We equip structural-steel fabricators, who now saw, drill and flame-cut H-beams at separate stations. We need one five-axis laser cutter that finishes a beam in a single set-up.

1. Volume: 40 machines a year, assembled on customers' sites.
2. Beams: up to 12,192 mm long, 1,200 mm deep over the flanges, 500 mm flange width and 6 t, loaded by overhead crane.
3. Work: cut-offs, copes, holes, marks and bevels to 45° on web and both flanges, along the whole beam, without turning it over.
4. Speed: 1,000 mm/s along and across the beam, 500 mm/s vertically, 180°/s for the head's rotations.
5. Accuracy: cut features within ±0.5 mm.
6. Laser: a 20 kW fibre source stands on the floor. Its fibre must run unbroken to the head, and bend no tighter than 200 mm radius where it moves or 100 mm where it lies still.
7. Room: 21 x 6.5 m of floor and 4.0 m of headroom, with everything at the ends of its travel. Machine mass up to 18 t.
8. Transport: no item over 7 x 3.4 m.
9. Power: 400 V three-phase, 32 A.
10. Fumes: the site extractor draws 5,100 m³/h from a channel in the foundation. Air at the cut must move down at 0.4 m/s or more.
11. Dirt: sparks, slag and grinding dust, two shifts a day. Running surfaces must be shielded, and slag must come out by crane.
12. Setting up: one person (1,500 N) must be able to follow the head closely along the beam. Meanwhile the laser must be locked out and no axis may exceed 50 mm/s.
13. Safety: the site fences a class 4 laser area. We need emergency stops on both sides of the machine. If power fails at full speed, nothing may drop or leave its track.

---

## What the beam dictates

A 6 t beam, taken as 60 kN over 12,192 mm, weighs 4.9 N per mm. It is far heavier than anything that has to move quickly, so the beam should lie still. The head must reach the web from above and both flanges from outside. That takes three slides and two rotations.

| Choice | Taken | Alternative, and why it loses |
|---|---|---|
| What travels | Gantry over a still beam | Feeding the beam past a fixed head needs twice its length, 24.4 m. The floor has 21 m. |
| Gantry support | A rail on each side | An arm from one rail, of the same section, sags 1.0 mm with the carriage 3.2 m out. The bridge sags 0.1 mm. |
| Beam attitude | Web level | Web upright makes the work 700 mm taller. The raised ram's top would go from 3,520 to 4,220 mm, over the 4,000 limit. |
| Extraction | Twelve zones, one open | With the whole 31 m² bed open, 5,100 m³/h gives 0.05 m/s. |

## Holding six tonnes above the slats

The web lies on pronged plates whose tips are 770 mm above the floor. A 500 mm flange then hangs to 520 mm or a little higher, clear of the rungs at 450. The plates stand on 14 rungs of a ladder of 80 x 80 x 5 box.

If the beam touches only every second rung, each takes 9.2 kN. With the load on the wide plates, the nearer stringer gets 6.5 kN. Over its 1,950 mm span that is 6.5 x 940 x 1,010 / 1,950 = 3.2 kN m, or about 96 MPa on 33 cm³. S235 carries that.

The narrow plates lift out by hand for beams whose flange would land on them.

## Rails that can be shipped

The track is 15,750 mm long: two 6,300 mm modules and one 3,150 mm module per side, with light extensions for the buffers. The tube is 300 x 200 x 12. In cutting, one leg puts up to 14 kN on it. Taken as a point load, this bends it 0.13 mm between feet 1,900 mm apart, and 0.3 mm on the short module, where they are 2,550 mm apart.

Guide and rack sit on milled seats, one on each side of a land that aligns both. A folded cover lies over them. Its open side faces away from the sparks and is closed by roll-up bands, which the gantry lays down and takes up.

## Gantry and wrist

The crossbeam is a box of 10 mm sheet on a 15 mm base, 300 x 250 mm, with a second moment of about 12,500 cm⁴. The 250 kg carriage bends it 0.1 mm over 3,660 mm. One Y guide lies on top and one on the front.

The ram is two 100 x 60 x 4 tubes with the ball screw between them. Under it a yoke swivels 90° each way from straight ahead, and the head tilts 90° each way on the yoke's end. Straight ahead, the tilt aims at either flange. Swivelled 90°, it bevels the web.

The yoke's arm reaches only 60 mm below the tilt axis. At the bottom of the stroke that axis is at 518 mm and the arm at 458 mm, 8 mm above the rungs.

## What each axis needs and gets

Masses are estimates: 2.7 t for everything on the rails, 250 kg on Y, 142 kg on Z.

- **X:** two 4.4 kW servos with 10:1 reducers and rack pinions, held to 6.1 kN peak each by reducer and rack. 12.2 kN / 2.7 t = 4.5 m/s², so the gantry stops from full speed in 110 mm.
- **Y:** 1.8 kW and a rack drive give 1.54 kN rated and 3.85 kN peak, or 15 m/s² less what the rotor's inertia takes.
- **Z:** the weight is 1.4 kN. A 1.3 kW servo on a 20 mm lead gives 2.3 kN rated. Its 19.6 N m brake holds 19.6 x 2π / 0.02 = 6.2 kN.
- **Swivel:** 83 N m rated. The axis is upright, so it lifts nothing.
- **Tilt:** 41 N m rated. The 9.2 kg head, even 100 mm off its axis, needs 9 N m. A 2 kg drag of hoses at the nozzle adds 7 N m.

X and Y have no brakes, so hydraulic absorbers end their travel. The gantry brings 1,350 J plus the rotors' share to two absorbers of 1,300 J each. The carriage brings 125 J plus its rotor's share to one of 250 J.

## Pieces and processes at 40 a year

Forty sets do not repay dies or castings. Sawing, laser cutting, folding, welding, milling and turning cover nearly everything. Precise faces are machined after welding and stress relief, so they carry stock for it.

| Pieces | Material | Process |
|---|---|---|
| Rail tubes, seats, collars | S235 | Sawn or laser-cut, welded, stress relieved, milled and ground |
| Crossbeam | S235, 10 and 15 mm | Laser-cut, folded, welded; seats milled and ground, feet ground |
| Saddles and legs | S235, 25 and 10 mm | Laser-cut, welded; pads and tops machined |
| Ram | S235 box and bar | Sawn, welded, milled |
| Carriage and wrist | 6061-T6 | Milled |
| Shoes over the guide blocks | S235 | Milled |
| Tubs, ducts, bed sides | S235, 3 to 8 mm | Laser-cut, folded |
| Ladder and stilts | S235 box | Sawn, welded |
| Slats | S235, 6 mm, blackened | Laser-cut, replaceable |
| Cabinet, platform wall, guard skins | DC01, 1.5 to 3 mm | Laser-cut, folded |
| Guard windows | Laser-protective acrylic, 5 mm | Laser-cut |

Guides, racks, motors, reducers, ball screw, chains, way covers, dampers, absorbers and cutting head are bought.

## Lines from floor to nozzle

Power, bus, water and gases end at a bulkhead beside the far rail. The fibre passes it in an open slot, uncut. Three cable chains follow, all of 200 mm radius. The X chain is steel, so its upper run carries itself and only the lower one needs a trough. From the Z chain, fibre, hoses and head cables hang in one free loop 2,250 mm long, which follows both wrist axes.

## Building it and emptying it

Level, bolt and anchor the rails, then add guides, racks and ties. Set the two bed modules between them. Legs go onto the shoes, then X drives, crossbeam and carriage. The Z unit is built on the bench and hung on as one. Guard, platform and cabinet follow, and the fibre goes in last.

To empty slag, the crane lifts off the ladder, then the slat grates, then the trays. Clearing one tray therefore means removing a ladder module.

## Check against the brief

1. **Volume:** met; no piece needs a die or mould, only jigs for drilling and welding.
2. **Beams:** size met by geometry, with 12,600 mm of bed and 1,420 mm between the guard's jambs; 6 t by calculation. The margin is thin at the guard, which passes over a 500 mm flange with about 30 mm to spare. A crane's landing shock is to be tested.
3. **Work:** partly missed. Square cuts reach 12,280 mm from the bed's rear edge. At the front end, 45° bevels with the nozzle leaning back reach only 11,800 mm on the web and 11,970 on the flanges. A longer beam must overhang the rear edge, outside the extraction. The parked guard also covers the bed's first 120 mm, so the crane must shift the longest beam back under it after lowering. Beside a 500 mm flange the head has to lean to reach the web's last 50 mm, so no square cut is possible there. The X stroke, with its rails, chain and bands, must grow at the front by 12,192 + 120 - 11,800 = 512 mm, and by 100 mm more so that the crane can lower the beam clear of the guard: 612 mm. A question to the buyer: may cuts in those 50 mm stay slanted?
4. **Speed:** met on Y, swivel and tilt at 3,000 rpm and on Z at 1,500, the rated speeds of their motors. X isn't shown yet: at full speed its motors turn at 3,000 rpm, twice the speed of their rated power, so they must be bought for that.
5. **Accuracy:** to be tested. Beam, rails and racks are all steel, but grow alike only at one temperature. A beam 4 K colder than the racks is off by 12,192 x 0.000012 x 4 = 0.6 mm over its length, so the controller must scale the cuts to the beam's measured temperature.
6. **Fibre:** the chains give it 200 mm only at mid-height. On the X chain's inner bars it would bend to 200 - 34 + 2 + 6 = 174 mm, a miss, so all three chains need shelves that keep it from lying further in; the model has none yet. Fixed bends are drawn at their limit of 100 mm. The wrist loop is to be tested at every attitude.
7. **Room:** met. The guard overhangs the rails at full travel, for 18.3 m, or 18.9 m with the longer stroke; width is 5.6 m, or 6.1 m with a cabinet door swinging; height is 3.52 m with the ram up, or 3.62 m with the longer ram. Mass is estimated at 15.7 t, to be weighed.
8. **Transport:** met; the largest item is a bed module, 6.3 x 3.1 m.
9. **Power:** met; 13 kW draws about 19 A at a power factor of 1, and 27 A at 0.7.
10. **Fumes:** 0.50 to 0.57 m/s over the slats, by calculation. The web lies 475 mm higher, and with walls no higher than the slats the handbook sum for a flanged opening predicts a miss there: 1.42 / (0.75 x (10 x 0.475² + 2.8)) = 0.37 m/s. So the zones' walls rise to 410 mm above the floor, 20 mm under the passing guard. Each wall across the bed has a notch for the ladder, 1,400 x 90 mm. With two notches counted as open, the same sum gives 1.42 / (0.75 x (10 x 0.36² + 3.1)) = 0.43 m/s, to be tested with a beam in place. At the top edge of a 500 mm flange on a 20 mm web, 620 mm above the walls, it gives only 1.42 / (0.75 x (10 x 0.62² + 3.1)) = 0.27 m/s, a miss. The zones must be divided until no more than 0.8 m² is open under the cut.
11. **Dirt:** partly missed; above the carriage, only wipers protect the Z guides. A second folding cover must enclose them there. Folded, it takes about 90 mm like the lower one, but the lowered ram leaves 2,740 - 465 - 2,220 = 55 mm above the carriage; as a 500 mm flange needs the whole downstroke, the ram must grow by 100 mm at the top. The covers' life is to be tested.
12. **Setting up:** met by the drives' settings; a platform rides with the gantry, and its mat locks out the laser. The controller holds jogging to 30 mm/s, but a fault in it could run an axis at full speed. So the drives have a safe speed limit of their own, which the mat switches on, and the motors have encoders rated for it. It is set to 40 mm/s on the slides, 5°/s on the swivel and 6°/s on the tilt. The nozzle is at most 416 mm from the swivel's axis and 340 mm from the tilt's, so either moves it at 416 x 5 x π / 180 = 340 x 6 x π / 180 = 36 mm/s. How far a runaway axis passes the limit before its drive stops it, and the platform's strength, are to be tested.
13. **Safety:** stops on platform and cabinet, and Z holding, are met. A full-speed run into the absorbers is to be tested.

Two weak spots remain. The guard is open above, so production depends on the fenced area. With the nozzle pointing down, the lowest part of the Z stroke would strike rungs, ties and the zones' walls, and only the controller prevents that. Before release, the head needs a breakaway mount whose switch stops the drives.

## What the model still lacks

The model that follows still lacks the longer rails, the upper Z cover with its longer ram, the fibre's shelves in the chains, the smaller extraction zones and the head's breakaway mount. All of them hold up its release. The rails need a short module with its own guide, rack and feet, and a chain whose upper run carries itself over 306 mm more. The cover needs a shape of its own: the carriage's hood leaves it 40 mm behind the ram, where the lower one takes 112 mm.

design.py (build123d, millimetres) builds the pieces and their assembly, and ends with product, the parts list, where each made piece names the folder of its shop programs. Its other words: bodies: what moves as one, the first standing still; joins: how the copies of a body hold; joints: a tree, each at 0 in the pose drawn; couples: gears, screws, belts and cables; cables: drawn only; order: each copy with the way it comes from, and how far; show: about six seconds of the product at work; stands: false if it is held, hung or bolted down; mounted: what a wall, door or bench holds; slings: cloth or cord fast to two bodies; carries: the load of its use; yearly: how many are made in a year; spec: the ratings, loads, sizes and flows of such a product; drives: what moves each axis; tools: tool points with their payload. Part 1 of 7:

FILE: design.py
"""Five-axis gantry fibre laser cutter for H-beams up to 12,192 long."""

import math
from collections import defaultdict, namedtuple
from contextlib import contextmanager, nullcontext
from functools import cache

from build123d import *


def spaced(count, pitch):
    return [(k - (count - 1) / 2) * pitch for k in range(count)]


def paired(*values):
    return sorted({sign * v for v in values for sign in (-1, 1)})


def grid(xs, ys):
    return [(x, y) for x in xs for y in ys]


def moved(points, dx, dy):
    return [(x + dx, y + dy) for x, y in points]


def ring(circle, count, start=0):
    turns = [math.radians(start + 360 * k / count) for k in range(count)]
    return [(circle / 2 * math.cos(a), circle / 2 * math.sin(a)) for a in turns]


# ---------------------------------------------------------------- standard sizes
PITCH = {3: 0.5, 4: 0.7, 5: 0.8, 6: 1, 8: 1.25, 10: 1.5, 12: 1.75, 16: 2, 18: 1, 24: 3}  # ISO 261; M18 x 1 is the switches' thread
CLEAR = {3: 3.4, 4: 4.5, 5: 5.5, 6: 6.6, 8: 9, 10: 11, 12: 13.5, 16: 17.5, 24: 26}  # ISO 273
CAP_HEAD = {3: 5.5, 4: 7, 5: 8.5, 6: 10, 8: 13, 10: 16, 12: 18, 16: 24}  # ISO 4762
COUNTERBORE = {4: 8, 5: 10, 6: 11, 8: 15, 12: 20}  # DIN 974
BUTTON_HEAD = {4: (7.6, 2.2), 5: (9.5, 2.75), 6: (10.5, 3.3)}  # ISO 7380
NUT = {6: (10, 5.2), 12: (18, 10.8), 16: (24, 14.8), 24: (36, 21.5)}  # ISO 4032
KEY = {14: (5, 2), 22: (6, 2.5), 35: (10, 3)}  # DIN 6885: width, height above the shaft
WASHER = {4: (4.3, 9, 0.8), 5: (5.3, 10, 1), 10: (10.5, 20, 2), 12: (13, 24, 2.5)}  # ISO 7089
CLINCH = (5, 6.4, 0.9, 8.7, 2)  # self-clinching nut: thread, shank, its length, body, its height
WELD_STUD = (6, 16, 14, 1)  # earthing stud: thread, length, flange for the lug, its height
LUG = (12, 1, 20, 6)  # ring lug: outside, thickness, reach, barrel
P_CLIP_D = 9  # diameter of the cable, pipe or hose that it holds
P_CLIP_W = 12  # width of the steel band
P_CLIP_T = 0.8  # thickness of the band
P_CLIP_LINER = 1.5  # thickness of the rubber under the band
P_CLIP_BEND = 1.5  # inner radius of the upper leg's bend
P_CLIP_HOLE = 5.3  # screw hole
P_CLIP_HX = 13.0  # from the bundle's axis to the screw
P_CLIP_END = 19.0  # from the bundle's axis to the legs' end
P_CLIP_RUN = 5.03  # straight rubber on the lower leg
P_CLIP_ARC = 283  # how far the rubber goes round the loop
P_CLIP_WIDE = 14.4  # width over the rubber
P_CLIP_SCREW, P_CLIP_LEGS, P_CLIP_RISE = 5, 2 * P_CLIP_T + 0.2, P_CLIP_D / 2 + P_CLIP_LINER + P_CLIP_T  # DIN 3016 clip: screw; height of both legs, and of the cable's axis
LEAD_IN = 0.5
GRIND = 0.5  # off each ground or skimmed face
WELD_STOCK, SHOULDER = 2.5, 3  # milled off a face once it is welded on; the height of the land that guide and rack are set against

Section = namedtuple("Section", "w h wall")  # EN 10219 hollow section, corner radius 2 x wall
Guide = namedtuple("Guide", "width height waist pitch screw head sink top gap flange_w body flange length steel along across thread deep")
Gearing = namedtuple("Gearing", "module teeth side length screw screw_pitch back")
Servo = namedtuple("Servo", "flange plate spigot rise circle screw shaft reach length cap plug")  # plug: the length of an angled one, along the axis
Planetary = namedtuple("Planetary", "flange plate spigot nose circle screw length")
StrainWave = namedtuple("StrainWave", "flange plate circle screw body depth face length bore shaft output out_circle out_screw end end_circle end_screw")
Chain = namedtuple("Chain", "width height radius fixed_run moving_run link")
Device = namedtuple("Device", "w h d")
Absorber = namedtuple("Absorber", "d length stroke rod button nose joules")  # nose: the length of the button on the rod

# Bought drive parts
X_GUIDE = Guide(45, 38, 33, 315, 12, 20, 17, 60, 9.5, 120, 86, 22, 171, 129, 80, 100, 12, 22)  # ISO 12090 size 45; every third hole drawn
Y_GUIDE = Guide(28, 26, 20.5, 160, 8, 14, 12, 45, 6, 60, 60, 10, 97.4, 70, 40, 40, 8, 10)  # size 30; every second hole drawn
Z_GUIDE = Guide(23, 22, 16.6, 120, 6, 11, 9, 40, 5.5, 48, 48, 10, 84, 58, 35, 35, 6, 8)  # size 25; every second hole drawn
X_GEARING = Gearing(3, 20, 29, 1750, 8, 175, 10)  # cut and drilled to order; helical teeth drawn straight
Y_GEARING = Gearing(2, 30, 24, 1000, 6, 125, 9)
PINION_TRAVEL = 200  # a turn, both pinions
PINION_R = PINION_TRAVEL / math.tau
PINION_NECK, PINION_FLANGE, PINION_PILOT, PINION_SCREWS = 48, (102, 12), (40, 4), ring(85, 6)  # in one piece with the teeth, and screwed to the reducer's flange with M8
X_SERVO = Servo(180, 18, 114.3, 3, 200, 12, 35, 79, 230, 35, 100)  # 4.4 kW
Y_SERVO = Servo(130, 12, 110, 5, 145, 8, 22, 55, 235, 45, 0)  # 1.8 kW
Z_SERVO = Servo(130, 12, 110, 5, 145, 8, 22, 55, 180, 30, -75)  # 1.3 kW with brake
A_SERVO = Servo(60, 8, 50, 3, 70, 5, 14, 30, 115, 20, 0)  # 400 W with brake
B_SERVO = Servo(60, 8, 50, 3, 70, 5, 14, 30, 95, 20, 0)  # 200 W with brake
X_REDUCER = Planetary(142, 20, 130, 16, 165, 10, 200)  # both with a flange output in taper roller bearings
Y_REDUCER = Planetary(115, 18, 110, 17, 130, 8, 190)  # right-angled: its length is the height of the motor's axis
BEVEL_BOX, BEVEL_REACH, BEVEL_SPINDLE = 116, 95, 14
PLANETARY_RATIO = 10
A_REDUCER = StrainWave(147, 11, 132, 5, 115, 32.5, 25, 65.5, 36, 44, 97, 72, 5, 54, 45, 4)  # size 32
B_REDUCER = StrainWave(115, 9, 102, 4, 90, 27.5, 21, 55.5, 29, 35, 76, 57, 4, 42, 35.5, 3)  # size 25
WAVE_RATIO, OUTPUT_DOWEL = 100, (4, 10)
SMALL_BUFFER = (20, 25, 6, 12)  # diameter, height, stud, its length
X_BUFFER, Y_BUFFER = Absorber(42, 145, 75, 14, 38, 25, 1300), Absorber(25, 120, 40, 8, 22, 12, 250)  # hydraulic: X and Y have no brake, and may coast in at full speed
X_BUFFER_FLANGE, X_BUFFER_SCREWS = (84, 50, 12), grid(paired(32), (0,))
Y_BUFFER_PITCH, Y_BUFFER_NUT, Y_BUFFER_PROUD = 1.5, (32, 8), 10
SWITCH_THREAD, SWITCH_LENGTH, SWITCH_NUT = 18, 60, (24, 4)
SWITCH_GAP = 2.5  # half the switch's range; set by its thread, and locked by its nut
DOG = (200, 30, 6)  # longer than any overrun
DISTRIBUTOR, OIL_PORTS = Device(30, 70, 25), grid(paired(7), spaced(5, 13))

X_RANGE, Y_RANGE, Z_RANGE = (-400, 13590), (-2000, 700), (-465, 535)
YOKE_TURN = 30  # from straight ahead toward the far side
A_RANGE, B_RANGE = (-90 - YOKE_TURN, 90 - YOKE_TURN), (-90, 90)  # A swivels the yoke about the upright, B tilts the head
# From the end of a travel to its dog's edge. The buffers stand 86 (X), 54 (Y) and 20 (Z) beyond the dogs' edges at the least;
# from full speed the drives alone stop in 110, 30 and 11, so X then takes a third of its buffers' stroke at most.
X_OVERRUN, Y_OVERRUN, Z_OVERRUN = 10, 4, 5
GANTRY_X, CARRIAGE_Y = -6740, 650

# ---------------------------------------------------------------- rails; v runs outward from a rail's middle
RAIL_Y, RAIL_END = 1850, 9000
RAIL_BOX = Section(300, 200, 12)
RAIL_BOTTOM = 70
RAIL_TOP = RAIL_BOTTOM + RAIL_BOX.h
SECTION = 3150
MODULE_X = (-1650, 4650)
SHORT_MODULE_X = MODULE_X[0] - 1.5 * SECTION
TRACK = (SHORT_MODULE_X - SECTION / 2, MODULE_X[1] + SECTION)
COLLAR_T, COLLAR_W, COLLAR_Z = 20 - GRIND, 410, (30, 230)
COLLAR_HOLES, COLLAR_DOWELS = grid(paired(180), (100, 195)), grid(paired(180), (148,))
SEAT_V, SEAT_T = (10, 150), 25 - WELD_STOCK - SHOULDER
SEAT_LENGTH = SECTION / 2  # what the portal mill reaches at a time; the welded module is stepped along its table
SEAT_TOP = RAIL_TOP + SEAT_T
X_GUIDE_V = 55
X_GUIDE_HOLES, X_SEAT_HOLES = (spaced(round(length / X_GUIDE.pitch), X_GUIDE.pitch) for length in (SECTION, SEAT_LENGTH))
X_RACK_V = 120  # the rack's back
X_LAND_V = (X_GUIDE_V + X_GUIDE.width / 2, X_RACK_V)
X_PINION_V = X_RACK_V + X_GEARING.side - X_GEARING.module + PINION_R
X_COVER_T, X_COVER_Z = 4, (232, 385)
BEARER_V, BEARER_T, BEARER_LENGTH = -40, 4, SECTION - 10
X_COVER_SCREWS, X_COVER_SCREW_Z = paired(500, 1450), 241
X_BAND_W, X_BAND_T, X_BAND_PLAY, X_BAND_ENDS = 110, 0.6, 0.2, (TRACK[0] - 140, TRACK[1] + 140)  # closes the cover's open side from its edge down to the seat
X_BAND_V, X_BAND_Z = RAIL_BOX.w / 2 + X_BAND_PLAY, X_COVER_Z[1] - X_BAND_W / 2
BAND_BAR, BAND_BAR_SCREWS = (60, 8), grid(paired(18), (0,))  # width and thickness
FOOT_X, SHORT_FOOT_X, FOOT_V = paired(950, 2850), paired(1275), 222
BRACKET_W, BRACKET_T, BRACKET_REACH, BRACKET_Z = 190, 10, 125, (50, 215)
RAIL_FOOT, BED_FOOT = (24, 140, 20, 120), (16, 80, 14, 110)  # thread, pad, pad's height, height over all
ANCHOR_HOLE, ANCHOR_X, ANCHOR_ACCESS = 14, paired(50), 25  # for the foundation's M12 socket anchors, which are drilled and driven through the bracket
EXTENSION_BOX, END_CAP_T = Section(300, 300, 6), 10
STRAP, STRAP_FOOT_V, STRAP_BACK = (440, 60, 16), 190, 70
X_BUFFER_Z = 354
TIE_BOX, TIE_X = Section(400, 200, 8), [-6160 + x for x in spaced(3, 1030)]
TIE_PAD, TIE_FLANGE = (520, 130, 25), (520, 230, 15)
TIE_HOLES, TIE_PAD_Z = grid(paired(232), paired(35)), 160
TIE_LENGTH = 2 * (RAIL_Y - RAIL_BOX.w / 2 - TIE_PAD[2] - TIE_FLANGE[2])

# Cable trough and X chain, outside the far rail
TROUGH_Y, TROUGH_Z, TROUGH_W, TROUGH_H, TROUGH_T = 2250, 150, 160, 75, 3
TROUGH_LENGTH, TROUGH_END, TROUGHS = 2900, 540, 3
ARM_T, ARM_H, ARM_TIP = 8, 50, (2370, 260)
ARM_GUSSET = 90
BEARER_X, ARM_X = [200 - 1500 * k for k in range(6)], [830 + 1500 * k for k in range(4)]  # under the trough, and bare beyond its end
CHAIN_WALL, CLIP_LENGTH, CLIP_BASE, CLIP_CHEEK = 2, 70, 6, 12
X_CHAIN, X_LOOP = Chain(140, 68, 200, 7080, 500, 95), -7640  # of steel: its upper run, 7,300 at most, carries itself, so only the lower needs a trough
BULKHEAD, BULKHEAD_X, FIBRE_SLOT = (TROUGH_W - 2 * TROUGH_T, 135, 10), -250, 16
BULKHEAD_PORTS = {"fibre": (-58, 34), "water in": (-30, 22), "water out": (0, 22), "air": (30, 22), "oxygen": (-30, 54), "nitrogen": (0, 54), "bus": (30, 54), "interlock": (58, 38), "mains": (30, 100)}
PORT_THREAD, PORT_NUT = (16, 1.5), (19, 6)  # size and pitch; across flats and height
MAINS_INLET, INLET_THREAD, INLET_NUT = (48, 45), (40, 20, 1.5), (46, 6)  # thread: size, length, pitch
TROUGH_EARTH_AT, BED_EARTH_AT, BRACKET_EARTH_AT, LADDER_EARTH_X, STILT_EARTH_Z = (-400, 42), (1150, 130), (40, 130), 1750, 335

# ---------------------------------------------------------------- bed and ladder
BED_Y, BED_BOTTOM, BED_TOP, BED_EDGE, BED_SIDE_T = 1340, 70, 410, 105, 8  # the guard passes 20 above the top
INLETS, INLET, INLET_Z = spaced(3, SECTION / 3), (500, 70), 135
DUCT_W, DUCT_Z, DUCT_T = 182, (78, 262), 4
SPIGOT_BOX, SPIGOT_LENGTH, SPIGOT_X = Section(150, 300, 6), 70, 2850  # each duct's outlet, down to the extractor's channel in the foundation
DAMPER, DAMPER_SCREWS, DAMPER_PORTS, DAMPER_RANGE = Device(600, 86, 50), grid(paired(280), (-25,)), grid(paired(275), (22,)), (0, 90)
HATCH, HATCH_Y, HATCH_SLOT, HATCH_SCREWS = (380, 60, 3), 137, (300, 36), grid(paired(172), (0,))
STAY_BOX, STAY_LENGTH = Section(60, 120, 3), 330
CROSS_BOX, BED_END_BOX = Section(100, 80, 6), Section(100, 200, 6)
CROSS_X, BED_END_X = paired(0, 1950), SECTION - BED_END_BOX.w / 2
BED_FOOT_Y, BED_BOLT_Y, SPANNER_HOLE = paired(900), paired(750), 36
FOOT_BOSS = (70, 16)
COMB_Y, COMB_Z, COMB_T = paired(400, 980), (BED_BOTTOM + CROSS_BOX.h, 230), 10
COMB_NECK, COMB_NOSE = 60, (50, 20)  # width; reach and height of the hook that lies on the bed's end
GRATE_BAR_X, GRATE_BAR_LENGTH, LIFTING_HOLE = (600, 2400), 2000, 25
TUB_Z, TUB_T, TUB_NOTCH = (80, BED_TOP), 3, (1400, 320)  # the ladder's notch: its width, and the height of its foot
TUB_W, END_TUB_W = (CROSS_X[-1] - CROSS_BOX.w) / 2, BED_END_X - CROSS_X[-1] - CROSS_BOX.w
TUB_X, END_TUB_X = paired(*[(CROSS_X[-1] + sign * TUB_W) / 2 for sign in (-1, 1)]), paired((CROSS_X[-1] + BED_END_X) / 2)
SLAT_X, SLAT_Z, SLAT_T, SLAT_PLAY = spaced(80, 75), (180, 295), 6, 1
SLAT_TEETH, SLAT_TOOTH = 38, (70, 30)
TRAY_LENGTH, TRAY_H, TRAY_T, TRAY_PLAY, TRAY_HOOK_X = 2470, 60, 3, 10, paired(300)  # from the dampers of one side to those of the other
LADDER_BOX, LADDER_Y, LADDER_TOP, STRINGER = Section(80, 80, 5), 640, 450, SECTION - 5
SUPPORT_X = spaced(7, 940)
RUNG_X = SUPPORT_X + paired(560, 2350, BED_END_X)
STILT_BOX, SLOTTED_BOX, CORNER_BOX = Section(60, 60, 4), Section(80, 60, 4), Section(40, 40, 4)
STUB_D, STUB_TIP, STUB_SHANK, STUB_LENGTH = 50, 16, 20, 70
UPRIGHT_T, UPRIGHT_H, PRONG, PRONG_GAP = 16, 320, 40, 50  # the web lies level on them; flanges 500 high clear both the rungs and the guard
WIDE_UPRIGHT, NARROW_UPRIGHT = (-260, 3), (510, 2)  # y, prongs
SOCKET, SOCKET_T, SOCKET_DROP, TONGUE = (104, 20, 60), 3, 10, 90  # for the narrow uprights

# ---------------------------------------------------------------- gantry; x counts from the crossbeam's middle
Shoe = namedtuple("Shoe", "length back riser reach plate height sink screw screw_x screw_y")
Striker = namedtuple("Striker", "width height t standoff screw screw_y")
X_SHOE = Shoe(140, 65, 99, 195, 25, 38, 13, 16, 45, 170)
Y_SHOE = Shoe(104, 35, 75, 115, 20, 38, 9, 10, 18, 95)
Y_BELLOWS, Y_BELLOWS_FOLD, Y_BELLOWS_FOLDS, Y_BELLOWS_SHIFT = (156, 82), 22, 80, 19  # width and height; how far its middle lies beside the guide
Y_BELLOWS_PLAY, Y_BELLOWS_CUFF, Y_BELLOWS_HEM = 1, 12, 6
X_STRIKER, Y_STRIKER = Striker(100, 45, 32, 20, 8, 36), Striker(*Y_BELLOWS, 10, 0, 6, 28)
X_SHOE_X = (-500, 60, 640)
SADDLE_X, SADDLE_V, SADDLE_T = (-590, 860), (-250, 310), 25
PAD_T = 12 - WELD_STOCK  # between saddle and shoe
SADDLE_Z = SEAT_TOP + X_GUIDE.top + X_SHOE.height + PAD_T
SADDLE_TOP = SADDLE_Z + SADDLE_T
SADDLE_SCREWS = [(x + dx, X_GUIDE_V + X_SHOE.screw_y) for x in X_SHOE_X for dx in paired(X_SHOE.screw_x)]
TRUCK_BOX, TRUCK_X, TRUCK_V, TRUCK_RIB = Section(120, 200, 8), (-570, 700), -35, (225, 180, 16)
X_DRIVE_X, X_DRIVE_WINDOW = 450, 200
X_MOTOR_PLATE, X_MOTOR_PLATE_HOLES, MESH_SLOT = (260, 260, 15), grid(paired(103), paired(103)), 6
X_SWITCHES = grid((-400, 720), (110,))
APRON_X, APRON_LENGTH, APRON_T, APRON_SCREWS = 68, 1560, 3, paired(200, 600)
REEL, REEL_V, REEL_MOUTH, REEL_SCREWS = (126, 130), (RAIL_BOX.w / 2 + 2, SADDLE_V[1]), 20, grid(paired(40), (0,))  # length and height of a band's case
REEL_X = [APRON_X + x for x in paired((APRON_LENGTH - REEL[0]) / 2)]
OUTRIGGER_X, OUTRIGGER, OUTRIGGER_V = (-205, 800), (735, 100, 25), (80, 270)
LEG_DISTRIBUTOR_AT, OIL_HOLE, OIL_HOLE_V = (190, 520), 40, 232

BEAM_HALF, BEAM_W, BEAM_Z, BEAM_T, BASE_T = 2025, 300, (1770, 2020), 10, 15
BEAM_CORE_Z = 1900
BASE_W, FLANGE_W, FLANGE_Y = 320, 410, 1400
FLANGE_SCREWS, FLANGE_DOWELS, DOWEL = grid(paired(182), (1470, 1640, 1800, 1970)), grid(paired(182), (1720,)), (12, 30)
BEAM_FOOT_T, FOOT_DOWEL = 15 - GRIND, (12, 40)
RIB_Y, RIB_T, END_RIB_T, RIB_HOLE = paired(300, 900, 1500), 8, 12, 130
END_PLATE_X, END_PLATE_Z, END_PLATE_T, END_PLATE_R, END_PLATE_HOLE = (-170, 240), (1775, 2110), 10, 70, 90
END_PLATE_SCREWS = grid(paired(105), (1825, 1970))
LEG_Y, LEG_FOOT_X, LEG_T, LEG_INSET, LEG_TOP_T = (1620, 2040), 270, 10, 10, 25 - GRIND
LEG_MID, LEG_INSIDE = sum(LEG_Y) / 2, LEG_Y[1] - LEG_Y[0] - 2 * LEG_T
LEG_TOP = BEAM_Z[0] - BEAM_FOOT_T - LEG_TOP_T
LEG_LEAN = math.atan2(LEG_FOOT_X - BEAM_W / 2, LEG_TOP - SADDLE_TOP)
CABLE_HOLE, LEG_SIDE_HOLE_Z, LEG_FRONT_HOLE_Z = 80, 1300, 1020
LEG_EARTH_Z = 1160
KNEE, KNEE_WEB = 200, (240, 240)

Y_SEAT_T, Y_GUIDE_LENGTH = 20 - WELD_STOCK - SHOULDER, 3360
Y_SEAT_LENGTH = Y_GUIDE_LENGTH / 2  # from the middle to each end
TOP_SEAT_X, FRONT_SEAT_W = (-140, -40), 60
TOP_GUIDE_X, FRONT_GUIDE_Z, Y_RACK_X, Y_RACKS = -70, 1875, -116, 3
Y_LAND_X = (Y_RACK_X, TOP_GUIDE_X - Y_GUIDE.width / 2)
Y_GUIDE_HOLES = spaced(2 * (Y_GUIDE_LENGTH // (2 * Y_GUIDE.pitch)), Y_GUIDE.pitch)
Y_SEAT_TOP, Y_SEAT_FRONT = BEAM_Z[1] + Y_SEAT_T, BEAM_W / 2 + Y_SEAT_T
Y_PINION_X = Y_RACK_X - Y_GEARING.side + Y_GEARING.module - PINION_R
Y_STOP_T, Y_STOP_FOOT, Y_STOP_ARM, Y_BUFFER_AT, Y_BUFFER_LAND = 25, (1880, 1990), 60, (-205, 2075), 25  # behind the bellows
BEAM_POST, BEAM_POST_Y, TOP_POST_X, FRONT_POST_Z = 85, paired(0, 1000, 1950), 60, 1985
Y_COVER_T, Y_COVER_R, Y_COVER_BACK, Y_COVER_BOTTOM = 2.5, 60, -140, 1805
Y_COVER_TOP, Y_COVER_FRONT = BEAM_Z[1] + BEAM_POST + Y_COVER_T, BEAM_W / 2 + BEAM_POST + Y_COVER_T
Y_CHAIN, Y_CHAIN_X, Y_LOOP, Y_TRAY_Z = Chain(120, 50, 200, 660, 1390, 90), -330, -830, 1880  # the lower run lies behind the crossbeam
Y_TRAY_W, Y_TRAY_H, Y_TRAY_T, TRAY_ARM_Y, TRAY_ARM = 140, 50, 2.5, paired(0, 900, 1900), (85, 30, 8)

# Carriage; y counts from its middle
CARRIAGE_W, Y_SHOE_Y = 400, paired(148)
TOP_PLATE_BACK, TOP_PLATE_T, FRONT_PLATE_Z, FRONT_PLATE_T = -250, 25, (1720, 2220), 30
TOP_PLATE_Z = Y_SEAT_TOP + Y_GUIDE.top + Y_SHOE.height
FRONT_PLATE_X = Y_SEAT_FRONT + Y_GUIDE.top + Y_SHOE.height
CARRIAGE_SCREW_Y = [y + dy for y in Y_SHOE_Y for dy in paired(Y_SHOE.screw_x)]
CARRIAGE_DOWEL, CARRIAGE_DOWEL_Y = (12, 30), paired(45)  # the Z unit hangs on these
Y_SWITCHES, Z_SWITCH_W, Z_SWITCH_Z = grid((120,), paired(120)), paired(150), 2190
Z_DOG, Z_DOG_SCREWS = (48, 60, 50, 3), grid((45,), paired(13))  # flag, foot, length, thickness
Y_MOTOR_PLATE, Y_MOTOR_PLATE_HOLES, Y_DRIVE_WINDOW = (160, 184, 16), grid(paired(60), paired(76)), 130
SENSOR_BOX, SENSOR_BOX_X = Device(40, 110, 25), 20
DISTRIBUTOR_X, OIL_PASSAGES = 190, grid(paired(52), (1790,))
CHAIN_ARM_T, CHAIN_ARM_W, CHAIN_ARM_Y, CHAIN_ARM_FOOT = 4, 100, -145, 50
HOOD_T, HOOD_TOP, HOOD_BACK, HOOD_NOTCH, HOOD_WING = 2, 2430, -400, (-255, 2350), (390, 1850)
HOOD_SCREWS, CHEEK_SCREWS = grid((-200, 150), [TOP_PLATE_Z + TOP_PLATE_T / 2]), grid([FRONT_PLATE_X + FRONT_PLATE_T / 2], (1900, 2070))

# Ram; u counts forward from its back, w across
RAM_X = FRONT_PLATE_X + FRONT_PLATE_T + Z_GUIDE.top
RAM_BOX, RAM_SEAT, RAM_Z = Section(100, 60, 4), (40, 25 - WELD_STOCK), (1160, 2740)  # two tubes, each with a seat for its guide
RAM_W, RAM_D, RAM_TUBE_U = 240, RAM_SEAT[1] + RAM_BOX.w, RAM_SEAT[1] + RAM_BOX.w / 2
RAM_END_T, RAM_END_LAND = 20 - WELD_STOCK, 5
RAM_LENGTH = RAM_Z[1] - RAM_Z[0] - 2 * RAM_END_T
RAM_FLOOR, RAM_PAD, RAM_WEB_T, RAM_WEB_Z = 90, (110, 60, 20 - WELD_STOCK), 6, (1180, 2700)  # the bearing blocks sit on pads on the web between the tubes
Z_GUIDE_W, Z_GUIDE_LENGTH, Z_BLOCK_Z = paired((RAM_W - RAM_BOX.h) / 2), 1560, (1790, 2150)
RAM_END_SCREWS = grid(paired(32), (0,))
RAM_PORTS, RAM_DOWELS, RAM_DOWEL = [p for w in Z_GUIDE_W for p in moved(RAM_END_SCREWS, RAM_TUBE_U, w)], grid((RAM_TUBE_U,), Z_GUIDE_W), (10, 20)
BELLOWS_W, BELLOWS_U, BELLOWS_FOLD, BELLOWS_FOLDS, BELLOWS_FOOT = 300, (-112, -6), 28, 28, 1070
CLOTH_T, FRAME_T = 1.5, 2
BELLOWS_TOP_SCREWS, BELLOWS_FOOT_SCREWS = grid(paired(60), (FRONT_PLATE_Z[0] + 15,)), grid((14,), paired(102))
Z_GUIDE_HOLES = spaced(Z_GUIDE_LENGTH // Z_GUIDE.pitch, Z_GUIDE.pitch)
RAM_PLATE_T, RAM_PLATE_W, MOTOR_PLATE_BACK = 20, RAM_W + 2 * RAM_END_LAND, -20
SCREW_U, SCREW_D, SCREW_LEAD, SCREW_THREAD, SCREW_SHOULDER = 45, 32, 20, 1170, 2600
JOURNAL, JOURNAL_LENGTH, LOCK_THREAD, DRIVE_END, FLOATING_END = 25, 65, 18, (20, 30), 20
BEARING = (25, 52, 15)  # 7205 and 6205
BALL_NUT, NUT_FLANGE, NUT_CIRCLE, NUT_Z = (50, 90), (80, 62, 12), 65, 2075
NUT_HOLES = [(NUT_CIRCLE / 2 * math.sin(math.radians(a)), NUT_CIRCLE / 2 * math.cos(math.radians(a))) for a in (0, 45, 135, 180, 225, 315)]
NUT_BRACKET, NUT_BRACKET_SCREWS = (96, 60, 38), grid(paired(38), paired(15))  # width, height, reach past the screw
Z_BUFFERS = grid((-57,), paired(25))
BLOCK_W, BLOCK_BACK, BLOCK_SCREW_W, FIXED_BLOCK_H, FLOATING_BLOCK_H, BLOCK_LIP = 108, -25, paired(42), 40, 25, 8
BLOCK_DOWEL, BLOCK_DOWEL_W = (10, 20), paired(20)  # they take the screw's thrust
CAP_D, CAP_T, CAP_CIRCLE, CAP_SPIGOT, CAP_GAP = 78, 8, 66, 2.2, 0.2  # the gap lets the cap clamp the outer rings
FIXED_BLOCK_Z, FLOATING_BLOCK_Z = SCREW_SHOULDER - BLOCK_LIP, SCREW_SHOULDER - SCREW_THREAD - FLOATING_BLOCK_H
LOCK_NUT, SPACER_D, COUPLING = (38, 12), 33, (56, 66)
RAM_POST, RAM_POST_Z = 50, (1600, 2050, 2680)
RAM_POSTS = grid(Z_GUIDE_W, RAM_POST_Z)
RAM_COVER_T, RAM_COVER_D, RAM_COVER_GAP = 2, 170, 1800
RAM_COVER = ((140, 1480), (190, 2620), (105, 2980))  # half width and height at its foot, shoulder and top
Z_CHAIN, Z_CHAIN_Y, Z_LOOP_X, Z_LOOP = Chain(100, 50, 200, 305, 340, 70), 265, 90, 2580  # it stands behind the ram, on the far side
CHAIN_PLATE_T, CHAIN_PLATE_H, CHAIN_PLATE_END = 4, 70, 335
MOVING_PLATE_SCREWS = (45, 95)
CHAIN_BRACKET = ((-230, TOP_PLATE_Z), (180, TOP_PLATE_Z), (180, 2540), (-370, 2540), (-370, 2500), (-290, 2450), (-230, 2300))

# Wrist and head
A_U, A_BOX, A_BOX_T, A_MOTOR_HOLE, A_SOCKET_NOTCH = 75, 150, 75, 90, (30, 70)
A_Z = RAM_Z[0] - RAM_PLATE_T - A_BOX_T
A_BOX_SCREWS, A_BOX_DOWELS = grid(paired(58), paired(45)), grid((0,), paired(60))
HUB_ROOM, MOTOR_WALL, PILOT = 80, 10, 3
HUB_RIM, HUB_FLANGE, HUB_BOSS, HUB_LENGTH = 4, 6, 26, 27
YOKE_T, YOKE_REACH, B_ARM_T, B_ARM_H, B_ARM_R = 25, 80, 70, 120, 40
YOKE_Z = A_Z - A_REDUCER.face + PILOT
B_Z = YOKE_Z - B_ARM_H / 2
YOKE_SCREWS, YOKE_DOWELS, YOKE_DOWEL, YOKE_SINK = paired(48), paired(24), (6, 20), 30
RAM_CLIP_Z, YOKE_CLIP_AT = 1450, (23, 32)  # the screws of the B cable's clips; on the arm, behind its face and above B
HEAD_PLATE, HEAD_PLATE_T, HEAD_PLATE_SCREWS, HEAD_DOWELS = (100, 160), 17, grid(paired(35), paired(67)), grid((0,), paired(67))
HEAD_W, HEAD_D, HEAD_Z, NOZZLE_Z = 110, 100, (-150, 75), -340
HEAD_REACH = YOKE_REACH + B_ARM_T + B_REDUCER.face - PILOT + HEAD_PLATE_T + HEAD_W / 2
HEAD_PORTS, HEAD_PORT = [*grid(paired(38), paired(42)), (0, -45)], (14, 12)  # water in and out, bus, gas and 24 V
BEAM_BORE, LENS_D, LENS_T, COLLIMATOR_Z, FOCUS_Z = 44, 52, 10, 35, -60
DRAWER, DRAWER_Z, WINDOW = (84, 64, 16), -125, (50, 5)
SEAL_RING, SEAL_CORD, SEAL_ROOM = 47, 2, 1.6
SOCKET_TOP, PLUG_TOP, CONE_END, CERAMIC_END = 95, 140, -310, -322

# Guard
GUARD_BOX, BRACE_BOX, ROOT_BAR = Section(40, 40, 4), Section(30, 30, 2), 40
GUARD_Y, GUARD_X, GUARD_Z, BAND_Z, OPENING = 1725, (-1185, 2435), (430, 1340), 1070, 710
GUARD_RAIL_Z = (GUARD_Z[0] + GUARD_BOX.h / 2, BAND_Z + 10, GUARD_Z[1] - GUARD_BOX.h / 2)
GUARD_OUT, GUARD_IN = GUARD_Y + GUARD_BOX.w / 2, GUARD_Y - GUARD_BOX.w / 2
ROOT_X, ROOT_SCREW_Z, FIN_T = (-200, 320), (500, 760, 1010, 1260), 10
SKIN_START = (-155, 275)  # where the side skins begin, behind and ahead of the leg
STILE_X, BRACE_REACH, BRACE_ANGLE = (1020, 1740), 880, 36
PANEL_T, PANEL_H, FILTER_T, FILTER_SCREW_PITCH = 1.5, BAND_Z - GUARD_Z[0], 5, 750
FILTER_HOLE = 6.5  # leaves the acrylic room to grow

# Operator's platform and service hood, near side
PLATFORM_X, PLATFORM_Y, PLATFORM_T, PLATFORM_SKIRT = (-270, 1290), (2165, 2650), 6, 110
PLATFORM_TOP = SADDLE_TOP + OUTRIGGER[2] + PLATFORM_T
WALL_Y, WALL_TOP, WALL_T, WALL_FLANGE = (1755, 2650), 1350, 3, 40
WALL_POST_Z = (PLATFORM_TOP + 2 * WALL_T + 1, WALL_TOP - 2 * WALL_T - 1)
SCREEN_X, SCREEN_TOP = (-250, PLATFORM_X[1] - WALL_T - GUARD_BOX.w), 815
RAILING_TUBE, RAILING_R, RAILING_TOP, KNEE_RAIL, KNEE_RAIL_Z = (32, 3), 100, 1290, (30, 6), 830
SIDE_RAILING_X, RAILING_Y = (590, 1210), 2620
GRAB_POST, GRAB_POST_X = (20, 450), 0  # beside the step; the floor is under 500 high, and needs no railing behind
STEP, STEP_X, STEP_Z = (300, 150, 190), 260, 230
CONSOLE, CONSOLE_SCREWS = (380, 300, 60), grid(paired(160), paired(120))
DESK, DESK_AT, DESK_SLOPE, DESK_MID, DESK_HOLE = (390, 350, 90), (2405, 1300), 15, 195, (20, 110)
MAT, MAT_AT, MAT_SCREWS = (1050, 385, 11), (405, 2402), grid(paired(500), paired(165))
STOP_BOX, STOP_AT, STOP_SCREWS = (68, 53), (2000, 1280), [(-20, -27), (20, 27)]
SERVICE_X, SERVICE_Z, SERVICE_D, SERVICE_TAB, SERVICE_T = (-115, 145), (820, 1355), 20, 30, 1.5
SERVICE_SCREWS = grid((SERVICE_X[0] - 18, SERVICE_X[1] + 18), (880, 1300))
OIL_PUMP, OIL_PUMP_AT, LEG_REAR_HOLE_Z = Device(150, 240, 130), (1840, 1000), 1220  # behind the near leg
GAS_PANEL, GAS_PANEL_AT = Device(190, 150, 70), (1930, 900)

# Drive cabinet, far side
CABINET_X, CABINET_Y, CABINET_T, CABINET_FLANGE, CABINET_TOP = (-660, 460), (2160, 2760), 2, 30, 1750
CABINET_BOTTOM = TROUGH_Z + TROUGH_T + X_CHAIN.height + 2 * X_CHAIN.radius + CLIP_BASE
CABINET_W, CABINET_D, CABINET_H = CABINET_X[1] - CABINET_X[0], CABINET_Y[1] - CABINET_Y[0], CABINET_TOP - CABINET_BOTTOM
CABINET_MID = (sum(CABINET_X) / 2, (CABINET_BOTTOM + CABINET_TOP) / 2)
HANGER_BOX, HANGER_LENGTH, HANGER_Z, HANGER_SCREW_X = Section(120, 80, 10), 280, (760, 1600), paired(100)
CHASSIS, CHASSIS_BOSS, CHASSIS_SCREWS = (1020, 960, 5), (40, 20), grid(paired(480), paired(450))
GROMMET_LIP, GROMMET_FLANGE = 4, 2.2
CABLE_SLOT, FLOOR_SLOT_AT, ROOF_SLOT_AT = (160, 60), (-240, 2270), (Y_CHAIN_X, 2270)
LATCH_INSET, LATCH_RANGE, DOOR_RANGE = 50, (0, 90), (0, 180)
LATCH_THREAD, LATCH_SHOULDER, LATCH_NUT = (22, 10, 1.5), (28, 3), (27, 5)  # size, length and pitch; diameter and height; across flats and height
LATCH_DEPTH, LATCH_SPINDLE, LATCH_KEY, LATCH_CAM = 18, 12, 6, (35, 20, 4)  # the cam's reach, width and thickness
HINGE, HINGE_OFFSET, HINGE_HOLES, HINGE_Z = (45, 60, 3, 12), 5, grid((-30,), paired(18)), paired(350)  # leaf's reach, height and thickness, knuckle
FAN, FAN_AT, VENT_AT = (250, 220, 90), (2460, 820), (2460, 1560)
MAIN_SWITCH, MAIN_SWITCH_BODY, MAIN_SWITCH_HOLES, MAIN_SWITCH_AT = (64, 6, 12), (58, 50), grid(paired(24), paired(24)), (2640, 1250)
CABINET_STOP_AT, GLAND_AT = (2440, 1250), (2440, 1160)
GLAND_HOLE, GLAND_PITCH = 12.2, 1.5  # for a cable gland M12 x 1.5
CABLE_GLAND_D = 12  # entry thread, major diameter
CABLE_GLAND_TL = 8  # length of the entry thread, from the hexagon
CABLE_GLAND_RING = 1  # sealing ring under the hexagon, squeezed
CABLE_GLAND_S = 15  # spanner size of body and dome nut
CABLE_GLAND_H = 21  # height above the panel, tightened
CABLE_GLAND_HEX = 5.0  # top of the body's hexagon above the panel
CABLE_GLAND_NECK = 12.4  # neck inside the dome nut
CABLE_GLAND_SEAL = 9.8  # outside of the seal
CABLE_GLAND_CMAX = 7  # thickest cable
CABLE_GLAND_NS = 18  # spanner size of the locknut
CABLE_GLAND_NT = 5  # thickness of the locknut
CABLE_GLAND_PANEL = 2  # panel between sealing ring and locknut, as drawn
FLOOR_EARTH_AT, DOOR_EARTH_Z = (340, 2560), 940
DEVICE_TAB = 14
DEVICES = {  # size, and places on the chassis as seen from the doors
    "X drive": (Device(110, 250, 210), [(170, 290), (310, 290)]),
    "Slide drive": (Device(90, 180, 180), [(-260, 290), (-150, 290)]),
    "Wrist drive": (Device(45, 170, 150), [(-420, 290), (-355, 290)]),
    "Braking resistor": (Device(30, 215, 68), [(455, 290), (400, 290), (60, 290), (-55, 290)]),
    "Main breaker": (Device(75, 130, 70), [(400, -250)]),
    "Mains filter": (Device(70, 200, 80), [(290, -250)]),
    "Contactor": (Device(55, 90, 95), [(190, -250), (120, -250)]),
    "Safety relay": (Device(25, 100, 115), [(55, -250), (20, -250)]),
    "Bus coupler": (Device(110, 100, 75), [(-280, -60)]),
    "Power supply": (Device(60, 125, 115), [(-40, -250)]),
    "Fuse block": (Device(70, 100, 75), [(-40, -60)]),
    "Branch breaker": (Device(18, 90, 75), [(-150, -250), (-110, -250)]),
    "Earth bar": (Device(16, 130, 20), [(-440, -250)]),
}
BOARD, BOARD_AT, BOARD_HOLES, BOARD_POST = (160, 100, 1.6), (-280, -250), grid(paired(0, 75), paired(45)), 10
TERMINAL_H = 12
BOARD_PLUGS = {"supply": (-58, 42), "stop": (-42, 42), "bus": (-24, 42), "outputs": (38, 42), "inputs": (-38, -42)}

# Where each line lies across its chain, and its place and size in the cabinet's sealed entries
X_LANES = {"fibre": -58, "water in": -46, "water out": -36, "oxygen": -24, "nitrogen": -12, "air": 0, "bus": 12, "mains": 30, "interlock": 52}
Y_LANES = {"Z": 37, "fibre": 23, "water in": 11.5, "water out": 2, "gas": -8.5, "head": -19, "B": -29, "A": -39.5, "Y": -52, "sensors": -64, "oil": -24, "head supply": 7}
LAYERS = defaultdict(int, {"oil": 14, "head supply": 14})
ROOF_ENTRIES = {"Z": (0, 13), "head supply": (0, 7), "head": (-10, 8), "B": (10, 9), "A": (-10, 9), "Y": (10, 13), "sensors": (-10, 8)}  # dy, diameter
FLOOR_ENTRIES = {"mains": (-280, 10, 20), "bus": (-250, -8, 10), "interlock": (-226, 0, 6), "valves": (-210, 0, 7), "pressure": (-195, 0, 5), "rear switch": (-181, 0, 5)}  # x, dy, diameter
WALL_ENTRIES = {"X far": (-18, -14, 16), "X near": (-18, 14, 16), "console": (18, 10, 10), "stop": (10, 22, 6), "pump": (0, 28, 6), "front switch": (18, -14, 5), "earth": (0, -28, 5), "mat": (4, 0, 5)}  # x, dz, diameter


# ================================================================ features
UP, DOWN, AHEAD, BEHIND, FAR, NEAR = (0, 0, 1), (0, 0, -1), (1, 0, 0), (-1, 0, 0), (0, 1, 0), (0, -1, 0)
ON_BASE, UNDER_TOP = (Align.CENTER, Align.CENTER, Align.MIN), (Align.CENTER, Align.CENTER, Align.MAX)


def face_at(origin, normal=UP, x=None):
    """A work plane; its x is the first of +x and +y that lies in it."""
    return Plane(origin, x or (FAR if normal in (AHEAD, BEHIND) else AHEAD), normal)


def level(z):
    return Plane.XY.offset(z)


def under(z=0):
    return face_at((0, 0, z), DOWN)


def flipped(points):
    """The same points, on a plane seen from its other side."""
    return [(x, -y) for x, y in points]


def drill(plane, points, d, depth):
    with Locations(plane), Locations(*points):
        Cylinder(d / 2, depth, align=UNDER_TOP, mode=Mode.SUBTRACT)


def tap_blind(plane, points, m, depth):
    drill(plane, points, m, depth)
    drill(plane, points, round(m - PITCH[m], 1), depth + 3 * PITCH[m])


def counterbore(plane, points, m, sink, through):
    drill(plane, points, CLEAR[m], through)
    drill(plane, points, COUNTERBORE[m], sink)


def seat(plane, centre, d, depth):
    """A bore with a lead-in."""
    drill(plane, [centre], d, depth)
    with Locations(plane), Locations(centre):
        Cone(d / 2, d / 2 + LEAD_IN, LEAD_IN, align=UNDER_TOP, mode=Mode.SUBTRACT)


def cuboid(xs, ys, zs, mode=Mode.ADD):
    with Locations((sum(xs) / 2, sum(ys) / 2, sum(zs) / 2)):
        Box(abs(xs[1] - xs[0]), abs(ys[1] - ys[0]), abs(zs[1] - zs[0]), mode=mode)


def span(size):
    return (-size / 2, size / 2)


def outline(points, radius=0):
    with BuildSketch() as sketch:
        Polygon(*points, align=None)
        if radius:
            fillet(sketch.vertices(), radius)
    return sketch.sketch


def oblong(xs, ys, radius=0):
    return outline([(xs[0], ys[0]), (xs[1], ys[0]), (xs[1], ys[1]), (xs[0], ys[1])], radius)


def symmetric(half):
    return [*half, *[(-x, y) for x, y in reversed(half)]]


def turned(profile):
    """A solid of revolution about z from (radius, z) corners."""
    with BuildPart() as body:
        with BuildSketch(Plane.XZ):
            Polygon(*profile, align=None)
        revolve(axis=Axis.Z)
    return body.part


def hollow_section(section, length):
    """Box tube along x, about its own middle."""
    with BuildPart() as tube:
        with BuildSketch(Plane.YZ):
            RectangleRounded(section.w, section.h, 2 * section.wall)
            RectangleRounded(section.w - 2 * section.wall, section.h - 2 * section.wall, section.wall, mode=Mode.SUBTRACT)
        extrude(amount=length / 2, both=True)
    return tube.part


def bend_radius(t):
    return t if t < 6 else 1.25 * t


def folded_section(line, t, radius=None):
    """The section of a sheet that lies to the left of a line and is folded at its corners."""
    radius, line = radius or bend_radius(t), [Vector(p) for p in line]
    lefts = [Vector(0, 0, 1).cross(b - a).normalized() for a, b in zip(line, line[1:])]
    corners = list(zip(lefts[:1] + lefts, lefts + lefts[-1:]))
    other = [p + (a + b) * (t / (1 + a.dot(b))) for p, (a, b) in zip(line, corners)]
    with BuildSketch() as sketch:
        Polygon(*line, *reversed(other), align=None)
        for p, q, (a, b) in list(zip(line, other, corners))[1:-1]:
            outside, inside = (p, q) if a.cross(b).Z > 0 else (q, p)
            fillet(sketch.vertices().sort_by_distance(inside)[0], radius)
            fillet(sketch.vertices().sort_by_distance(outside)[0], radius + t)
    return sketch.sketch


def channel(width, height, t):
    return folded_section([(-width / 2, height), (-width / 2, 0), (width / 2, 0), (width / 2, height)], t)


def flange(a, b, t, height):
    """Bend and upright leg on the edge a to b of a sheet that lies on z = 0, to the left of that edge."""
    a, b, r = Vector(a), Vector(b), bend_radius(t)
    with BuildPart() as leg:
        with BuildSketch(Plane(b, (b - a).cross(Vector(UP)), a - b)):
            with Locations((0, r + t)):
                Circle(r + t)
                Circle(r, mode=Mode.SUBTRACT)
            Rectangle(r + t, r + t, align=Align.MIN, mode=Mode.INTERSECT)
            with Locations((r, r + t)):
                Rectangle(t, height - r - t, align=Align.MIN)
        extrude(amount=(b - a).length)
    return leg.part


def pan(width, length, height, t, sides="SENW"):
    """A sheet on z = 0 with upright flanges; outside sizes."""
    inset = {side: (bend_radius(t) + t) * (side in sides) for side in "SENW"}
    x0, x1, y0, y1 = inset["W"] - width / 2, width / 2 - inset["E"], inset["S"] - length / 2, length / 2 - inset["N"]
    edges = {"S": ((x0, y0), (x1, y0)), "E": ((x1, y0), (x1, y1)), "N": ((x1, y1), (x0, y1)), "W": ((x0, y1), (x0, y0))}
    with BuildPart() as sheet:
        cuboid((x0, x1), (y0, y1), (0, t))
        add([flange(*edges[side], t, height) for side in sides])
    return sheet.part


def keyway(d, zs, play, mode):
    """A key, or with play its way, on the +x side of a shaft along z."""
    width, rise = KEY[d]
    cuboid((0, d / 2 + rise + 0.3 * play), span(width + 0.04 * play), zs, mode)


# ================================================================ rails
@cache
def make_rail_tube():
    with BuildPart() as tube:
        add(hollow_section(RAIL_BOX, SECTION))
        drill(face_at((0, -RAIL_BOX.w / 2, X_COVER_SCREW_Z - RAIL_TOP + RAIL_BOX.h / 2), NEAR), grid(X_COVER_SCREWS, [0]), 6, RAIL_BOX.wall + 1)
    return tube.part


@cache
def make_rail_seat():
    """Milled on the welded module, with a land between guide and rack."""
    with BuildPart() as bar:
        cuboid(span(SEAT_LENGTH), SEAT_V, (0, SEAT_T))
        cuboid(span(SEAT_LENGTH), X_LAND_V, (0, SEAT_T + SHOULDER))
        drill(level(SEAT_T), grid(X_SEAT_HOLES, [X_GUIDE_V]), X_GUIDE.screw, SEAT_T)
        drill(level(SEAT_T), grid(rack_holes(X_GEARING, SEAT_LENGTH), [X_RACK_V + X_GEARING.back]), X_GEARING.screw, SEAT_T)
    return bar.part


@cache
def make_cover_bearer():
    """Carries the cover when someone steps on it."""
    with BuildPart() as strip:
        Box(BEARER_LENGTH, X_COVER_Z[1] - X_COVER_T - RAIL_TOP, BEARER_T)
    return strip.part


@cache
def make_rail_collar():
    """Its joint face is ground square to the seats on the welded module."""
    with BuildPart() as collar:
        with BuildSketch():
            add(oblong(span(COLLAR_W), COLLAR_Z, 10))
            with Locations((0, RAIL_TOP - RAIL_BOX.h / 2)):
                RectangleRounded(RAIL_BOX.w + 0.4, RAIL_BOX.h + 0.4, 2 * RAIL_BOX.wall, mode=Mode.SUBTRACT)
        extrude(amount=COLLAR_T)
        drill(level(COLLAR_T), COLLAR_HOLES, CLEAR[12], COLLAR_T)
        drill(level(COLLAR_T), COLLAR_DOWELS, DOWEL[0], COLLAR_T)
    return collar.part

@cache
def make_foot_bracket():
    height = BRACKET_Z[1] - BRACKET_Z[0]
    with BuildPart() as bracket:
        with BuildSketch(Plane.XZ):
            add(channel(BRACKET_W, height, BRACKET_T))
        extrude(amount=-BRACKET_REACH)
        with BuildSketch(Plane.YZ):
            Polygon((30, height), (BRACKET_REACH, 80), (BRACKET_REACH, height), align=None)
        extrude(amount=BRACKET_W, both=True, mode=Mode.SUBTRACT)
        drill(level(BRACKET_T), [(0, FOOT_V - RAIL_BOX.w / 2)], CLEAR[RAIL_FOOT[0]], BRACKET_T)
        drill(level(BRACKET_T), grid(ANCHOR_X, [FOOT_V - RAIL_BOX.w / 2]), ANCHOR_ACCESS, BRACKET_T)
    return bracket.part


@cache
def make_stop_plate():
    half, (bottom, top) = RAIL_BOX.w / 2, COLLAR_Z
    with BuildPart() as plate:
        with BuildSketch():
            add(outline(symmetric([(COLLAR_W / 2, bottom), (COLLAR_W / 2, top), (half, top), (half, X_COVER_Z[1])]), 10))
        extrude(amount=COLLAR_T)
        drill(level(COLLAR_T), COLLAR_HOLES, CLEAR[12], COLLAR_T)
        for at in grid(paired(X_GUIDE_V), [X_BUFFER_Z]):
            drill(level(COLLAR_T), [at], X_BUFFER.d + 1, COLLAR_T)
            drill(level(COLLAR_T), moved(X_BUFFER_SCREWS, *at), 8, COLLAR_T)
    return plate.part


def extension_length(end):
    return RAIL_END - abs(TRACK[end]) - COLLAR_T - END_CAP_T


def extension(end):
    length = extension_length(end)
    bar_x = X_BAND_ENDS[end] - TRACK[end] - (2 * end - 1) * (COLLAR_T + length / 2)
    with BuildPart() as tube:
        add(hollow_section(EXTENSION_BOX, length))
        drill(face_at((bar_x, EXTENSION_BOX.w / 2, 0), FAR), BAND_BAR_SCREWS, 6, EXTENSION_BOX.wall)
    return tube.part


@cache
def make_rear_extension():
    return extension(0)


@cache
def make_front_extension():
    return extension(1)


@cache
def make_end_cap():
    with BuildPart() as cap:
        with BuildSketch():
            RectangleRounded(EXTENSION_BOX.w, EXTENSION_BOX.h, 2 * EXTENSION_BOX.wall)
        extrude(amount=END_CAP_T)
        drill(level(END_CAP_T), [(0, 20 - EXTENSION_BOX.h / 2)], END_CAP_T, END_CAP_T)  # vent
    return cap.part


@cache
def make_foot_strap():
    with BuildPart() as strap:
        with BuildSketch():
            RectangleRounded(STRAP[0], STRAP[1], 15)
        extrude(amount=STRAP[2])
        drill(level(STRAP[2]), grid(paired(STRAP_FOOT_V), [0]), BED_FOOT[0], STRAP[2])
    return strap.part


@cache
def make_rail_cover():
    half, (bottom, top) = RAIL_BOX.w / 2, X_COVER_Z
    with BuildPart() as cover:
        with BuildSketch(Plane.YZ):
            add(folded_section([(half, top), (-half - X_COVER_T, top), (-half - X_COVER_T, bottom)], X_COVER_T))
        extrude(amount=SECTION / 2 - 0.5, both=True)
        drill(face_at((0, -half - X_COVER_T, 0), NEAR), grid(X_COVER_SCREWS, [X_COVER_SCREW_Z]), CLEAR[6], X_COVER_T)
    return cover.part


@cache
def make_limit_dog():
    with BuildPart() as dog:
        with BuildSketch():
            RectangleRounded(DOG[0], DOG[1], 4)
        extrude(amount=DOG[2])
    return dog.part


@cache
def make_cross_tie():
    return hollow_section(TIE_BOX, TIE_LENGTH)


@cache
def make_tie_pad():
    with BuildPart() as pad:
        with BuildSketch():
            RectangleRounded(TIE_PAD[0], TIE_PAD[1], 10)
        extrude(amount=TIE_PAD[2])
        drill(level(TIE_PAD[2]), TIE_HOLES, 16, TIE_PAD[2])
    return pad.part


@cache
def make_tie_flange():
    with BuildPart() as plate:
        with BuildSketch():
            RectangleRounded(TIE_FLANGE[0], TIE_FLANGE[1], 10)
            Circle(30, mode=Mode.SUBTRACT)  # vent
        extrude(amount=TIE_FLANGE[2])
        drill(level(TIE_FLANGE[2]), TIE_HOLES, CLEAR[16], TIE_FLANGE[2])
    return plate.part


def trough_arm(end):
    """end: the corners of its outer end, from below."""
    root = RAIL_Y + RAIL_BOX.w / 2
    with BuildPart() as arm:
        with BuildSketch():
            Polygon(*moved([(root, TROUGH_Z - ARM_H), *end, (root + ARM_GUSSET, TROUGH_Z), (root, TROUGH_Z + ARM_GUSSET)], -root, 0), align=None)
        extrude(amount=ARM_T)
    return arm.part


@cache
def make_trough_arm():
    (tip, top), bottom, edge = ARM_TIP, TROUGH_Z - ARM_H, TROUGH_Y + TROUGH_W / 2 + 5
    return trough_arm([(tip - 30, bottom), (tip, bottom + 30), (tip, top), (edge + 10, top), (edge, TROUGH_Z)])


@cache
def make_trough_bearer():
    """Ends under the trough."""
    edge = TROUGH_Y + TROUGH_W / 2 - 2 * TROUGH_T
    return trough_arm([(edge - 30, TROUGH_Z - ARM_H), (edge, TROUGH_Z - 20), (edge, TROUGH_Z)])


def trough(holes):
    with BuildPart() as sheet:
        with BuildSketch(Plane.YZ):
            add(channel(TROUGH_W, TROUGH_H, TROUGH_T))
        extrude(amount=TROUGH_LENGTH / 2, both=True)
        if holes:
            drill(level(TROUGH_T), moved(holes, TROUGH_LENGTH / 2 - TROUGH_END, 0), CLEAR[6], TROUGH_T)
    return sheet.part


@cache
def make_trough():
    return trough([])


@cache
def make_anchor_trough():
    return trough(moved(anchor_holes(X_CHAIN), X_LOOP, 0))


def threaded_ports():
    return [at for lane, at in BULKHEAD_PORTS.items() if lane not in ("fibre", "mains")]


@cache
def make_bulkhead():
    """Each line has its own coupling; the fibre has none, and is laid unbroken into the open slot."""
    (width, height, t), (slot_y, slot_z) = BULKHEAD, BULKHEAD_PORTS["fibre"]
    with BuildPart() as plate:
        with BuildSketch():
            add(oblong(span(width), (0, height), 5))
            with Locations((slot_y, height)):
                SlotCenterToCenter(2 * (height - slot_z), FIBRE_SLOT, rotation=90, mode=Mode.SUBTRACT)
        extrude(amount=t)
        drill(level(t), threaded_ports(), PORT_THREAD[0], t)
        drill(level(t), [BULKHEAD_PORTS["mains"]], INLET_THREAD[0] + 0.5, t)
    return plate.part


# ================================================================ bed and ladder
@cache
def make_bed_side():
    with BuildPart() as side:
        with BuildSketch(Plane.YZ):
            add(folded_section([(BED_EDGE, BED_TOP), (0, BED_TOP), (0, BED_BOTTOM)], BED_SIDE_T))
        extrude(amount=SECTION / 2, both=True)
        with BuildSketch(Plane.XZ):  # fume inlets, one for each zone
            with Locations(*grid(INLETS, [INLET_Z])):
                SlotOverall(*INLET)
        extrude(amount=-BED_SIDE_T, mode=Mode.SUBTRACT)
        drill(face_at((0, 0, INLET_Z), NEAR), [p for x in INLETS for p in moved(DAMPER_SCREWS, x, 0)], 6, BED_SIDE_T)
        drill(face_at((0, 0, INLET_Z), NEAR), [p for x in INLETS for p in moved(DAMPER_PORTS, x, 0)], 12, BED_SIDE_T)
    return side.part


@cache
def make_fume_duct():
    with BuildPart() as duct:
        with BuildSketch(Plane.YZ):
            add(folded_section([(DUCT_W, DUCT_Z[0] + DUCT_T), (DUCT_W, DUCT_Z[1]), (0, DUCT_Z[1])], DUCT_T))
        extrude(amount=SECTION / 2, both=True)
        with BuildSketch(level(DUCT_Z[1])):  # for cleaning
            with Locations(*grid(INLETS, [HATCH_Y])):
                SlotOverall(*HATCH_SLOT)
        extrude(amount=-DUCT_T, mode=Mode.SUBTRACT)
        drill(level(DUCT_Z[1]), [p for x in INLETS for p in moved(HATCH_SCREWS, x, HATCH_Y)], 5, DUCT_T)
    return duct.part


@cache
def make_duct_hatch():
    length, width, t = HATCH
    with BuildPart() as lid:
        with BuildSketch():
            RectangleRounded(length, width, 8)
        extrude(amount=t)
        drill(level(t), HATCH_SCREWS, CLEAR[5] + 1, t)
    return lid.part


@cache
def make_duct_floor():
    """From the module's middle to its end."""
    with BuildPart() as strip:
        cuboid((0, SECTION), (0, DUCT_W), span(DUCT_T))
    return strip.part


@cache
def make_outlet_duct_floor():
    with BuildPart() as strip:
        add(make_duct_floor())
        with BuildSketch():
            with Locations((SPIGOT_X, DUCT_W / 2)):
                RectangleRounded(SPIGOT_BOX.h - 2 * SPIGOT_BOX.wall, SPIGOT_BOX.w - 2 * SPIGOT_BOX.wall, SPIGOT_BOX.wall)
        extrude(amount=DUCT_T, both=True, mode=Mode.SUBTRACT)
    return strip.part


@cache
def make_duct_cap():
    with BuildPart() as plate:
        with BuildSketch():
            RectangleRounded(DUCT_W, DUCT_Z[1] - DUCT_Z[0], DUCT_T)
        extrude(amount=DUCT_T)
    return plate.part


@cache
def make_duct_spigot():
    return hollow_section(SPIGOT_BOX, SPIGOT_LENGTH)


@cache
def make_bed_stay():
    return hollow_section(STAY_BOX, STAY_LENGTH)


@cache
def make_bed_member():
    with BuildPart() as member:
        add(hollow_section(CROSS_BOX, 2 * BED_Y))
        drill(under(-CROSS_BOX.h / 2), grid(BED_FOOT_Y, [0]), CLEAR[BED_FOOT[0]], CROSS_BOX.wall)
    return member.part


@cache
def make_bed_end():
    with BuildPart() as member:
        add(hollow_section(BED_END_BOX, 2 * BED_Y))
        drill(under(-BED_END_BOX.h / 2), grid(BED_FOOT_Y, [0]), CLEAR[BED_FOOT[0]], BED_END_BOX.wall)
        drill(face_at((0, -BED_END_BOX.w / 2, 0), NEAR), grid(BED_BOLT_Y, [0]), CLEAR[16], BED_END_BOX.wall)
        drill(face_at((0, BED_END_BOX.w / 2, 0), FAR), grid(BED_BOLT_Y, [0]), SPANNER_HOLE, BED_END_BOX.wall)
    return member.part
